**ER32 precision spring collet, 16 mm bore**

**Who needs it and why**
- Machine shops hold end mills, drills and reamers in ER32 chucks. They need a spring collet for 16 mm shanks that runs true and lets go cleanly.
- 16 mm is a popular size, so we will make it as a single-size line: 20,000 a year.

**What it must fit (ISO 15488, form B)**
- Envelope: 33 mm across, 40 mm long.
- Chuck socket: 8° a side, 32 mm across at 12.7 mm behind the collet's front face.
- Nut seat: 30° to the axis, on a nose 5.5 mm long and 27 mm across at the face.
- Nut's extraction lip: a groove directly behind the nose, 3.6 mm wide, 29.2 mm across at its root.
- Plain h6 shanks, 16 mm nominal, and any size down to 15 mm.
- The envelope sets the mass; there is no separate limit.

**Loads and duty**
- Nut torque up to 136 Nm, which pushes on the collet with about 20 kN.
- Heavy cuts put 20 Nm on the tool. Hold at least 60 Nm on a dry shank.
- Grip at least 28 mm of shank, evenly along its length.
- Speeds up to 15,000 rpm.
- 1,000 clampings anywhere in the range.
- A 16 mm shank must still slide in by hand after any of them.

**Accuracy**
- Runout at most 0.01 mm, measured 40 mm out from the face.

**Environment**
- Water-based coolant and fine chips. No rust in normal storage. It need not seal.

**Cost and making**
- Upper-middle product: accuracy comes before the lowest price.
- We are a toolholder maker with turning, hardening and grinding.
- No forging or pressing tools. One special-purpose machine can be justified. No hand fitting.

The designer's answer:

**What the nut and the shank ask for**

The chuck and nut fix nearly the whole outside. My freedom lies in how the body shrinks, what it is made of and when each face is cut.

- *Closing.* The free bore must clear a 16 mm shank and close to 15 mm, and it must stay parallel.
- *Grip.* With friction of 0.1 (5.7°), 20 kN of thrust gives 20 / tan 13.7° = 82 kN inward at the taper and 20 / tan 35.7° = 28 kN at the nose, about 110 kN in all.
- *Worst case for the spring.* This is full nut torque on a 15 mm shank: the body is closed furthest and then pressed hard onto the smaller circle.

**Design decisions**

1. **One steel ring, cut into a zigzag.** I considered two other layouts.
   - Slots from the front only are simpler. But the uncut rear ring would stay at 16.02 mm, 0.51 mm a side clear of a 15 mm shank, so the tool would be held at the mouth alone.
   - Separate steel jaws bonded in rubber would close in parallel. But they add a bonding mould and leave the jaws' position to the rubber, for a range of only 1 mm.
   - Slots from alternate ends overlap for about 36 mm along the bore. Each finger bends in a shallow S between its two end webs, and the bore closes along its whole length. The fingers are also the return spring.

2. **Sixteen slots, 1 mm wide, eight from each end.** Going from a 16 to a 15 mm shank narrows each slot mouth by π × 1 / 8 = 0.39 mm, and the bore's play adds 0.01 mm. That leaves 0.60 mm open.
   - With four slots from each end, the mouths would close by 0.80 mm and leave only 0.2 mm for trapped chips.
   - With six from each end, the fingers would be 3.2 instead of 2.1 mm wide at the bore, and slotting would take six passes instead of eight. But each web would bend a third more (0.52 mm at the mouth) and could crack before 1,000 clampings at full torque on a 15 mm shank.
   - An even number at each end puts every slot opposite another. One wheel pass then cuts two, and the body stays symmetrical for high speed.

3. **Short webs with flattened roots.** The webs are the hinges. For a given bend, a longer web strains more at its edges, so I keep them short.
   - The rear slots stop 1.8 mm from the front face at the bore and 2.9 mm at the nose surface.
   - The front slots stop 2.2 mm from the rear face inside and 2.8 mm outside.
   - Each root is half an ellipse, 1 mm wide and 0.3 mm deep. Its radius in the middle, where the web bends most, is 0.5² / 0.3 = 0.83 mm. A half circle would have 0.5 mm.

4. **100Cr6, hardened right through to 50 HRC.** The slot roots run right through the wall, so a hard case over a soft core would leave the hinges soft. 100Cr6 hardens through this ring, and tempered as a spring it yields at about 1,550 MPa. With six slots from each end, I estimate up to 1,380 MPa at the roots when the bore closes to 15 mm. With eight, each web bends a quarter less and the slimmer fingers take more of the bend, so closing alone stays elastic.

5. **Harden and grind the closed ring, then slit it.** Sawing the slots in soft steel is cheaper; I estimate about half the cost of a piece. But the open, springy blank would then move in the quench and flex under the grinding wheel. Runout is what the customer pays for, so the slots come last. This is where the one special machine goes: a slot grinder with an indexer.

6. **A 150 mm slitting wheel, fed along the axis.** At full depth its centre is still 36 mm from the collet's end, which leaves room for the wheel's flanges. The slot ends follow its rim, which is why the webs vary in length from bore to outside.

7. **Bore 16.02 mm, relieved at the rear.** The play lets a 16 mm shank slide in and leaves something for the bore to lose. The finished bore is held between 16.020 and 16.034 mm, nickel included. The last 6 mm opens to 17 mm, so an undersize shank cannot pry on the rear webs: closed on 15 mm, the relief still clears the shank by 0.49 mm a side. Less the 0.4 mm mouth chamfer and the 0.8 mm cone that leads into the relief, 32.8 mm of straight bore is left to grip.

8. **Edges that protect the socket.** The large end of the taper would come to 33.01 mm at the groove. A 0.4 mm chamfer brings it under 33 mm and keeps a bruised edge off the socket. The groove's inside corners have 0.4 mm radii, which lowers the risk of quench cracks there.

9. **Thin nickel against coolant.** Electroless plating reaches the bore and slots. I plan on about 5 µm, which the rust test has yet to prove, and the bore is ground to allow for it.

**Making 20,000 a year**

1. Turn from 35 mm bar: taper, bore, relief and groove, then part off. Leave about 0.15 mm a side where grinding follows.
2. Turn the front face and nose with the part held on its taper and against the groove's rear wall. The 8° taper alone could slip out of the jaws.
3. Harden in protective gas, quench in oil and temper to 50 HRC.
4. Grind the face, nose and taper on a mandrel, then the bore from the taper. The groove gives the wheel its run-out.
5. Grind the slots: four passes from each end, 45° apart, with an arbor filling the bore, slotted to let the wheel through.
6. Tumble and brush to break the long slot edges.
7. Plate, then bake against embrittlement.
8. Clamp a test bar and read the runout.

There are no bought parts.

**Fitting it in the chuck**

1. Clean the cones, bore, slots and socket.
2. Tilt the collet into the nut until the lip clicks into the groove.
3. Start the nut on the chuck.
4. Insert the shank at least 30 mm, so that 28 mm or more is gripped.
5. Tighten with a torque wrench. The stroke from 16 to 15 mm is 0.5 / tan 8° + 0.5 / tan 30° = 4.4 mm.

To release it, unscrew the nut. Its lip bears on the groove's front wall and draws the taper out.

**Check against the brief**

- *Envelope and standard faces:* met; 33 mm across, 40 mm long, with cones and groove at the given sizes.
- *Shanks from 16 to 15 mm:* met; 0.60 mm stays open at the slot mouths.
- *28 mm of even grip:* length met, 32.8 mm; evenness is to be tested.
- *60 Nm on a dry shank:* met by calculation at the smallest shank, with the nut at its full 136 Nm; 110 kN × 0.1 × 7.5 mm = 82 Nm.
- *15,000 rpm:* grip met by calculation; 0.112 kg × 0.012 m × (1,571 rad/s)² = 3.3 kN of outward pull against 110 kN. Balance is to be tested.
- *Runout of 0.01 mm:* to be tested. Slitting releases stress left by hardening.
- *16 mm shank still slides in:* to be tested. Full torque on a 15 mm shank makes the slot roots yield locally, and with six slots from each end I estimate that the free bore would lose 0.014 to 0.017 mm, once. A bore at the bottom of F7 (16.016 mm) would then have no margin. That is why the finished bore starts at 16.020 mm: it would keep at least 16.020 − 0.017 = 16.003 mm, at the price of a narrower grinding tolerance. The loss with eight slots from each end is still to be worked out.
- *1,000 clampings:* to be tested, and at risk at the bottom of the range. If every clamping were at full torque on a 15 mm shank, I would expect cracks after 800 to 1,700 with six slots from each end, or after about 600 if a well-oiled nut pushes harder. Full-size shanks are far kinder to the webs. With eight slots from each end, each web bends a quarter less, but I have no life figure for them yet. Before release their root strain at full torque, bore loss and life must be worked out, with the oiled nut included, and the collet must survive 1,000 full-torque clampings on a 15 mm shank.
- *Rust:* to be tested.
- *Cost:* not costed in full. Slitting hard steel is the main expense, accepted for accuracy. Whether one slot grinder can keep up with 20,000 × 8 = 160,000 passes a year must still be worked out from the time per pass.

Two limits go in the instructions. The collet must never be tightened empty, since only the closing slots would stop it. The slots are also open, so they need blowing out.

design.py (build123d, millimetres) builds the pieces and their assembly, and ends with product, the parts list, where each made piece names the folder of its shop programs. Its other words: order: each copy with the way it comes from, and how far; stands: false if it is held, hung or bolted down; part_of: the larger machine; yearly: how many are made in a year; spec: the ratings, loads, sizes and flows of such a product.

FILE: design.py
import math

from build123d import *


# Envelope of an ER32 collet, ISO 15488 form B. The axis is X, the front face at 0.
LENGTH = 40
OUTER_D = 33

# Bore for a plain h6 shank of 16 down to 15; the webs close over that range elastically.
# Full nut torque on a 15 shank beds the slot roots in once, which takes a little off the free bore.
SHANK_D = 16
BORE_PLAY = 0.02  # finished bore 16.020 to 16.034, nickel included
BORE_CHAMFER = 0.4  # the same at the rear mouth

# A shallow rear relief keeps an undersize shank from prying on the rear webs
RELIEF_D = 17
RELIEF_LENGTH = 6
RELIEF_ANGLE = 30

# Nose for the seat of an ER32 nut, ISO 15488
FACE_D = 27
NOSE_ANGLE = 30
NOSE_LENGTH = 5.5
FACE_RADIUS = 0.5
NOSE_RADIUS = 0.2
NUT_THRUST = 20000  # N, with the nut at 136 Nm

# Extraction groove for the lip of an ER32 nut, ISO 15488
GROOVE_D = 29.2
GROOVE_WIDTH = 3.6
GROOVE_RADIUS = 0.4  # the same at the front wall

# Taper for the socket of an ER32 chuck, ISO 15488
GAUGE_D = 32
GAUGE_AT = 12.7
TAPER_ANGLE = 8
TAPER_CHAMFER = 0.4
REAR_CHAMFER = 0.3

# Slots: each cut of a thin abrasive wheel makes two opposite ones, from the rear or the front
SLOTS = 16
SLOT_WIDTH = 1  # narrows by 0.39 at its mouth when the bore closes to 15
ROOT_DEPTH = 0.3  # the root is half an ellipse, flattest in its middle, where the web bends most
WHEEL_D = 150  # the slot ends follow its rim
FRONT_WEB = 1.8  # along the bore
REAR_WEB = 2.8  # along the taper

BORE_D = SHANK_D + BORE_PLAY
RIM_R = WHEEL_D / 2 - ROOT_DEPTH
SLOT_PITCH = 360 / SLOTS
GROOVE_END = NOSE_LENGTH + GROOVE_WIDTH
LAND_AT = (OUTER_D - FACE_D) / 2 / math.tan(math.radians(NOSE_ANGLE))
RELIEF_AT = LENGTH - RELIEF_LENGTH
GRIP_LENGTH = RELIEF_AT - (RELIEF_D - BORE_D) / 2 / math.tan(math.radians(RELIEF_ANGLE))


def taper_r(x):
    """Radius of the main taper, x behind the front face."""
    return GAUGE_D / 2 - (x - GAUGE_AT) * math.tan(math.radians(TAPER_ANGLE))


# Where the wheel's centre stops on the axis, coming from the rear and from the front
REAR_WHEEL_AT = FRONT_WEB + math.sqrt(WHEEL_D**2 - BORE_D**2) / 2
FRONT_WHEEL_AT = LENGTH - REAR_WEB - math.sqrt((WHEEL_D / 2) ** 2 - taper_r(LENGTH - REAR_WEB) ** 2)

# Each cut as (angle about the axis, wheel's centre): all from the rear, then all from the front
CUTS = [(pair * SLOT_PITCH, wheel_at)
        for first, wheel_at in enumerate((REAR_WHEEL_AT, FRONT_WHEEL_AT))
        for pair in range(first, SLOTS // 2, 2)]


def make_collet():
    # One cut of the wheel, with its dressed rim
    with BuildPart() as cut:
        with BuildSketch(Plane.XZ):
            Rectangle(RIM_R, SLOT_WIDTH, align=(Align.MIN, Align.CENTER))
            with Locations((RIM_R, 0)):
                Ellipse(ROOT_DEPTH, SLOT_WIDTH / 2)
        revolve(axis=Axis.Z)

    with BuildPart() as collet:
        # Half section: bore, relief, rear face, taper, groove, land, nose, front face
        with BuildSketch() as section:
            with BuildLine():
                Polyline(
                    front_mouth := (0, BORE_D / 2),
                    (GRIP_LENGTH, BORE_D / 2),
                    (RELIEF_AT, RELIEF_D / 2),
                    rear_mouth := (LENGTH, RELIEF_D / 2),
                    rear_edge := (LENGTH, taper_r(LENGTH)),
                    taper_edge := (GROOVE_END, taper_r(GROOVE_END)),
                    rear_root := (GROOVE_END, GROOVE_D / 2),
                    front_root := (NOSE_LENGTH, GROOVE_D / 2),
                    nose_edge := (NOSE_LENGTH, OUTER_D / 2),
                    (LAND_AT, OUTER_D / 2),
                    face_edge := (0, FACE_D / 2),
                    close=True,
                )
            make_face()

            def corners(*points):
                return [section.vertices().sort_by_distance((*point, 0))[0] for point in points]

            chamfer(corners(front_mouth, rear_mouth), BORE_CHAMFER)
            chamfer(corners(rear_edge), REAR_CHAMFER)
            chamfer(corners(taper_edge), TAPER_CHAMFER)
            fillet(corners(nose_edge), NOSE_RADIUS)
            fillet(corners(front_root, rear_root), GROOVE_RADIUS)
            fillet(corners(face_edge), FACE_RADIUS)
        revolve(axis=Axis.X)

        # Eight slots from each end leave sixteen fingers, joined in one zigzag spring
        # Tumbling rounds their long edges, which are drawn sharp
        for angle, wheel_at in CUTS:
            with Locations(Location((wheel_at, 0, 0), (angle, 0, 0))):
                add(cut.part, mode=Mode.SUBTRACT)
    return collet.part


if __name__ == "__main__":
    collet = make_collet()
    assembly = Compound(children=[
        Location((0, 0, OUTER_D / 2)) * collet,  # Collet-1
    ])

product = {
    "name": "ER32 precision spring collet, form B, 16 mm bore",
    "yearly": 20000,
    "pieces": {
        # 100Cr6 hardens right through; spring-tempered to 50 HRC it yields at about 1550 MPa
        "Collet": {"folder": "collet", "material": "bearing steel 100Cr6", "finish": "nickel"},
    },
    "order": [{"put": ["Collet-1"]}],
    "stands": False,
    "part_of": "ER32 collet chuck",
    "spec": {
        "size": [LENGTH, OUTER_D, OUTER_D],
        "grams": 112,
        "mates": [["Collet-1", "ER32 collet"]],
        # The socket's and the shank's pressure, about 100 kN all round, is left out
        "loads": [{"on": "Collet-1", "newtons": NUT_THRUST, "way": [1, 0, 0]}],
    },
}
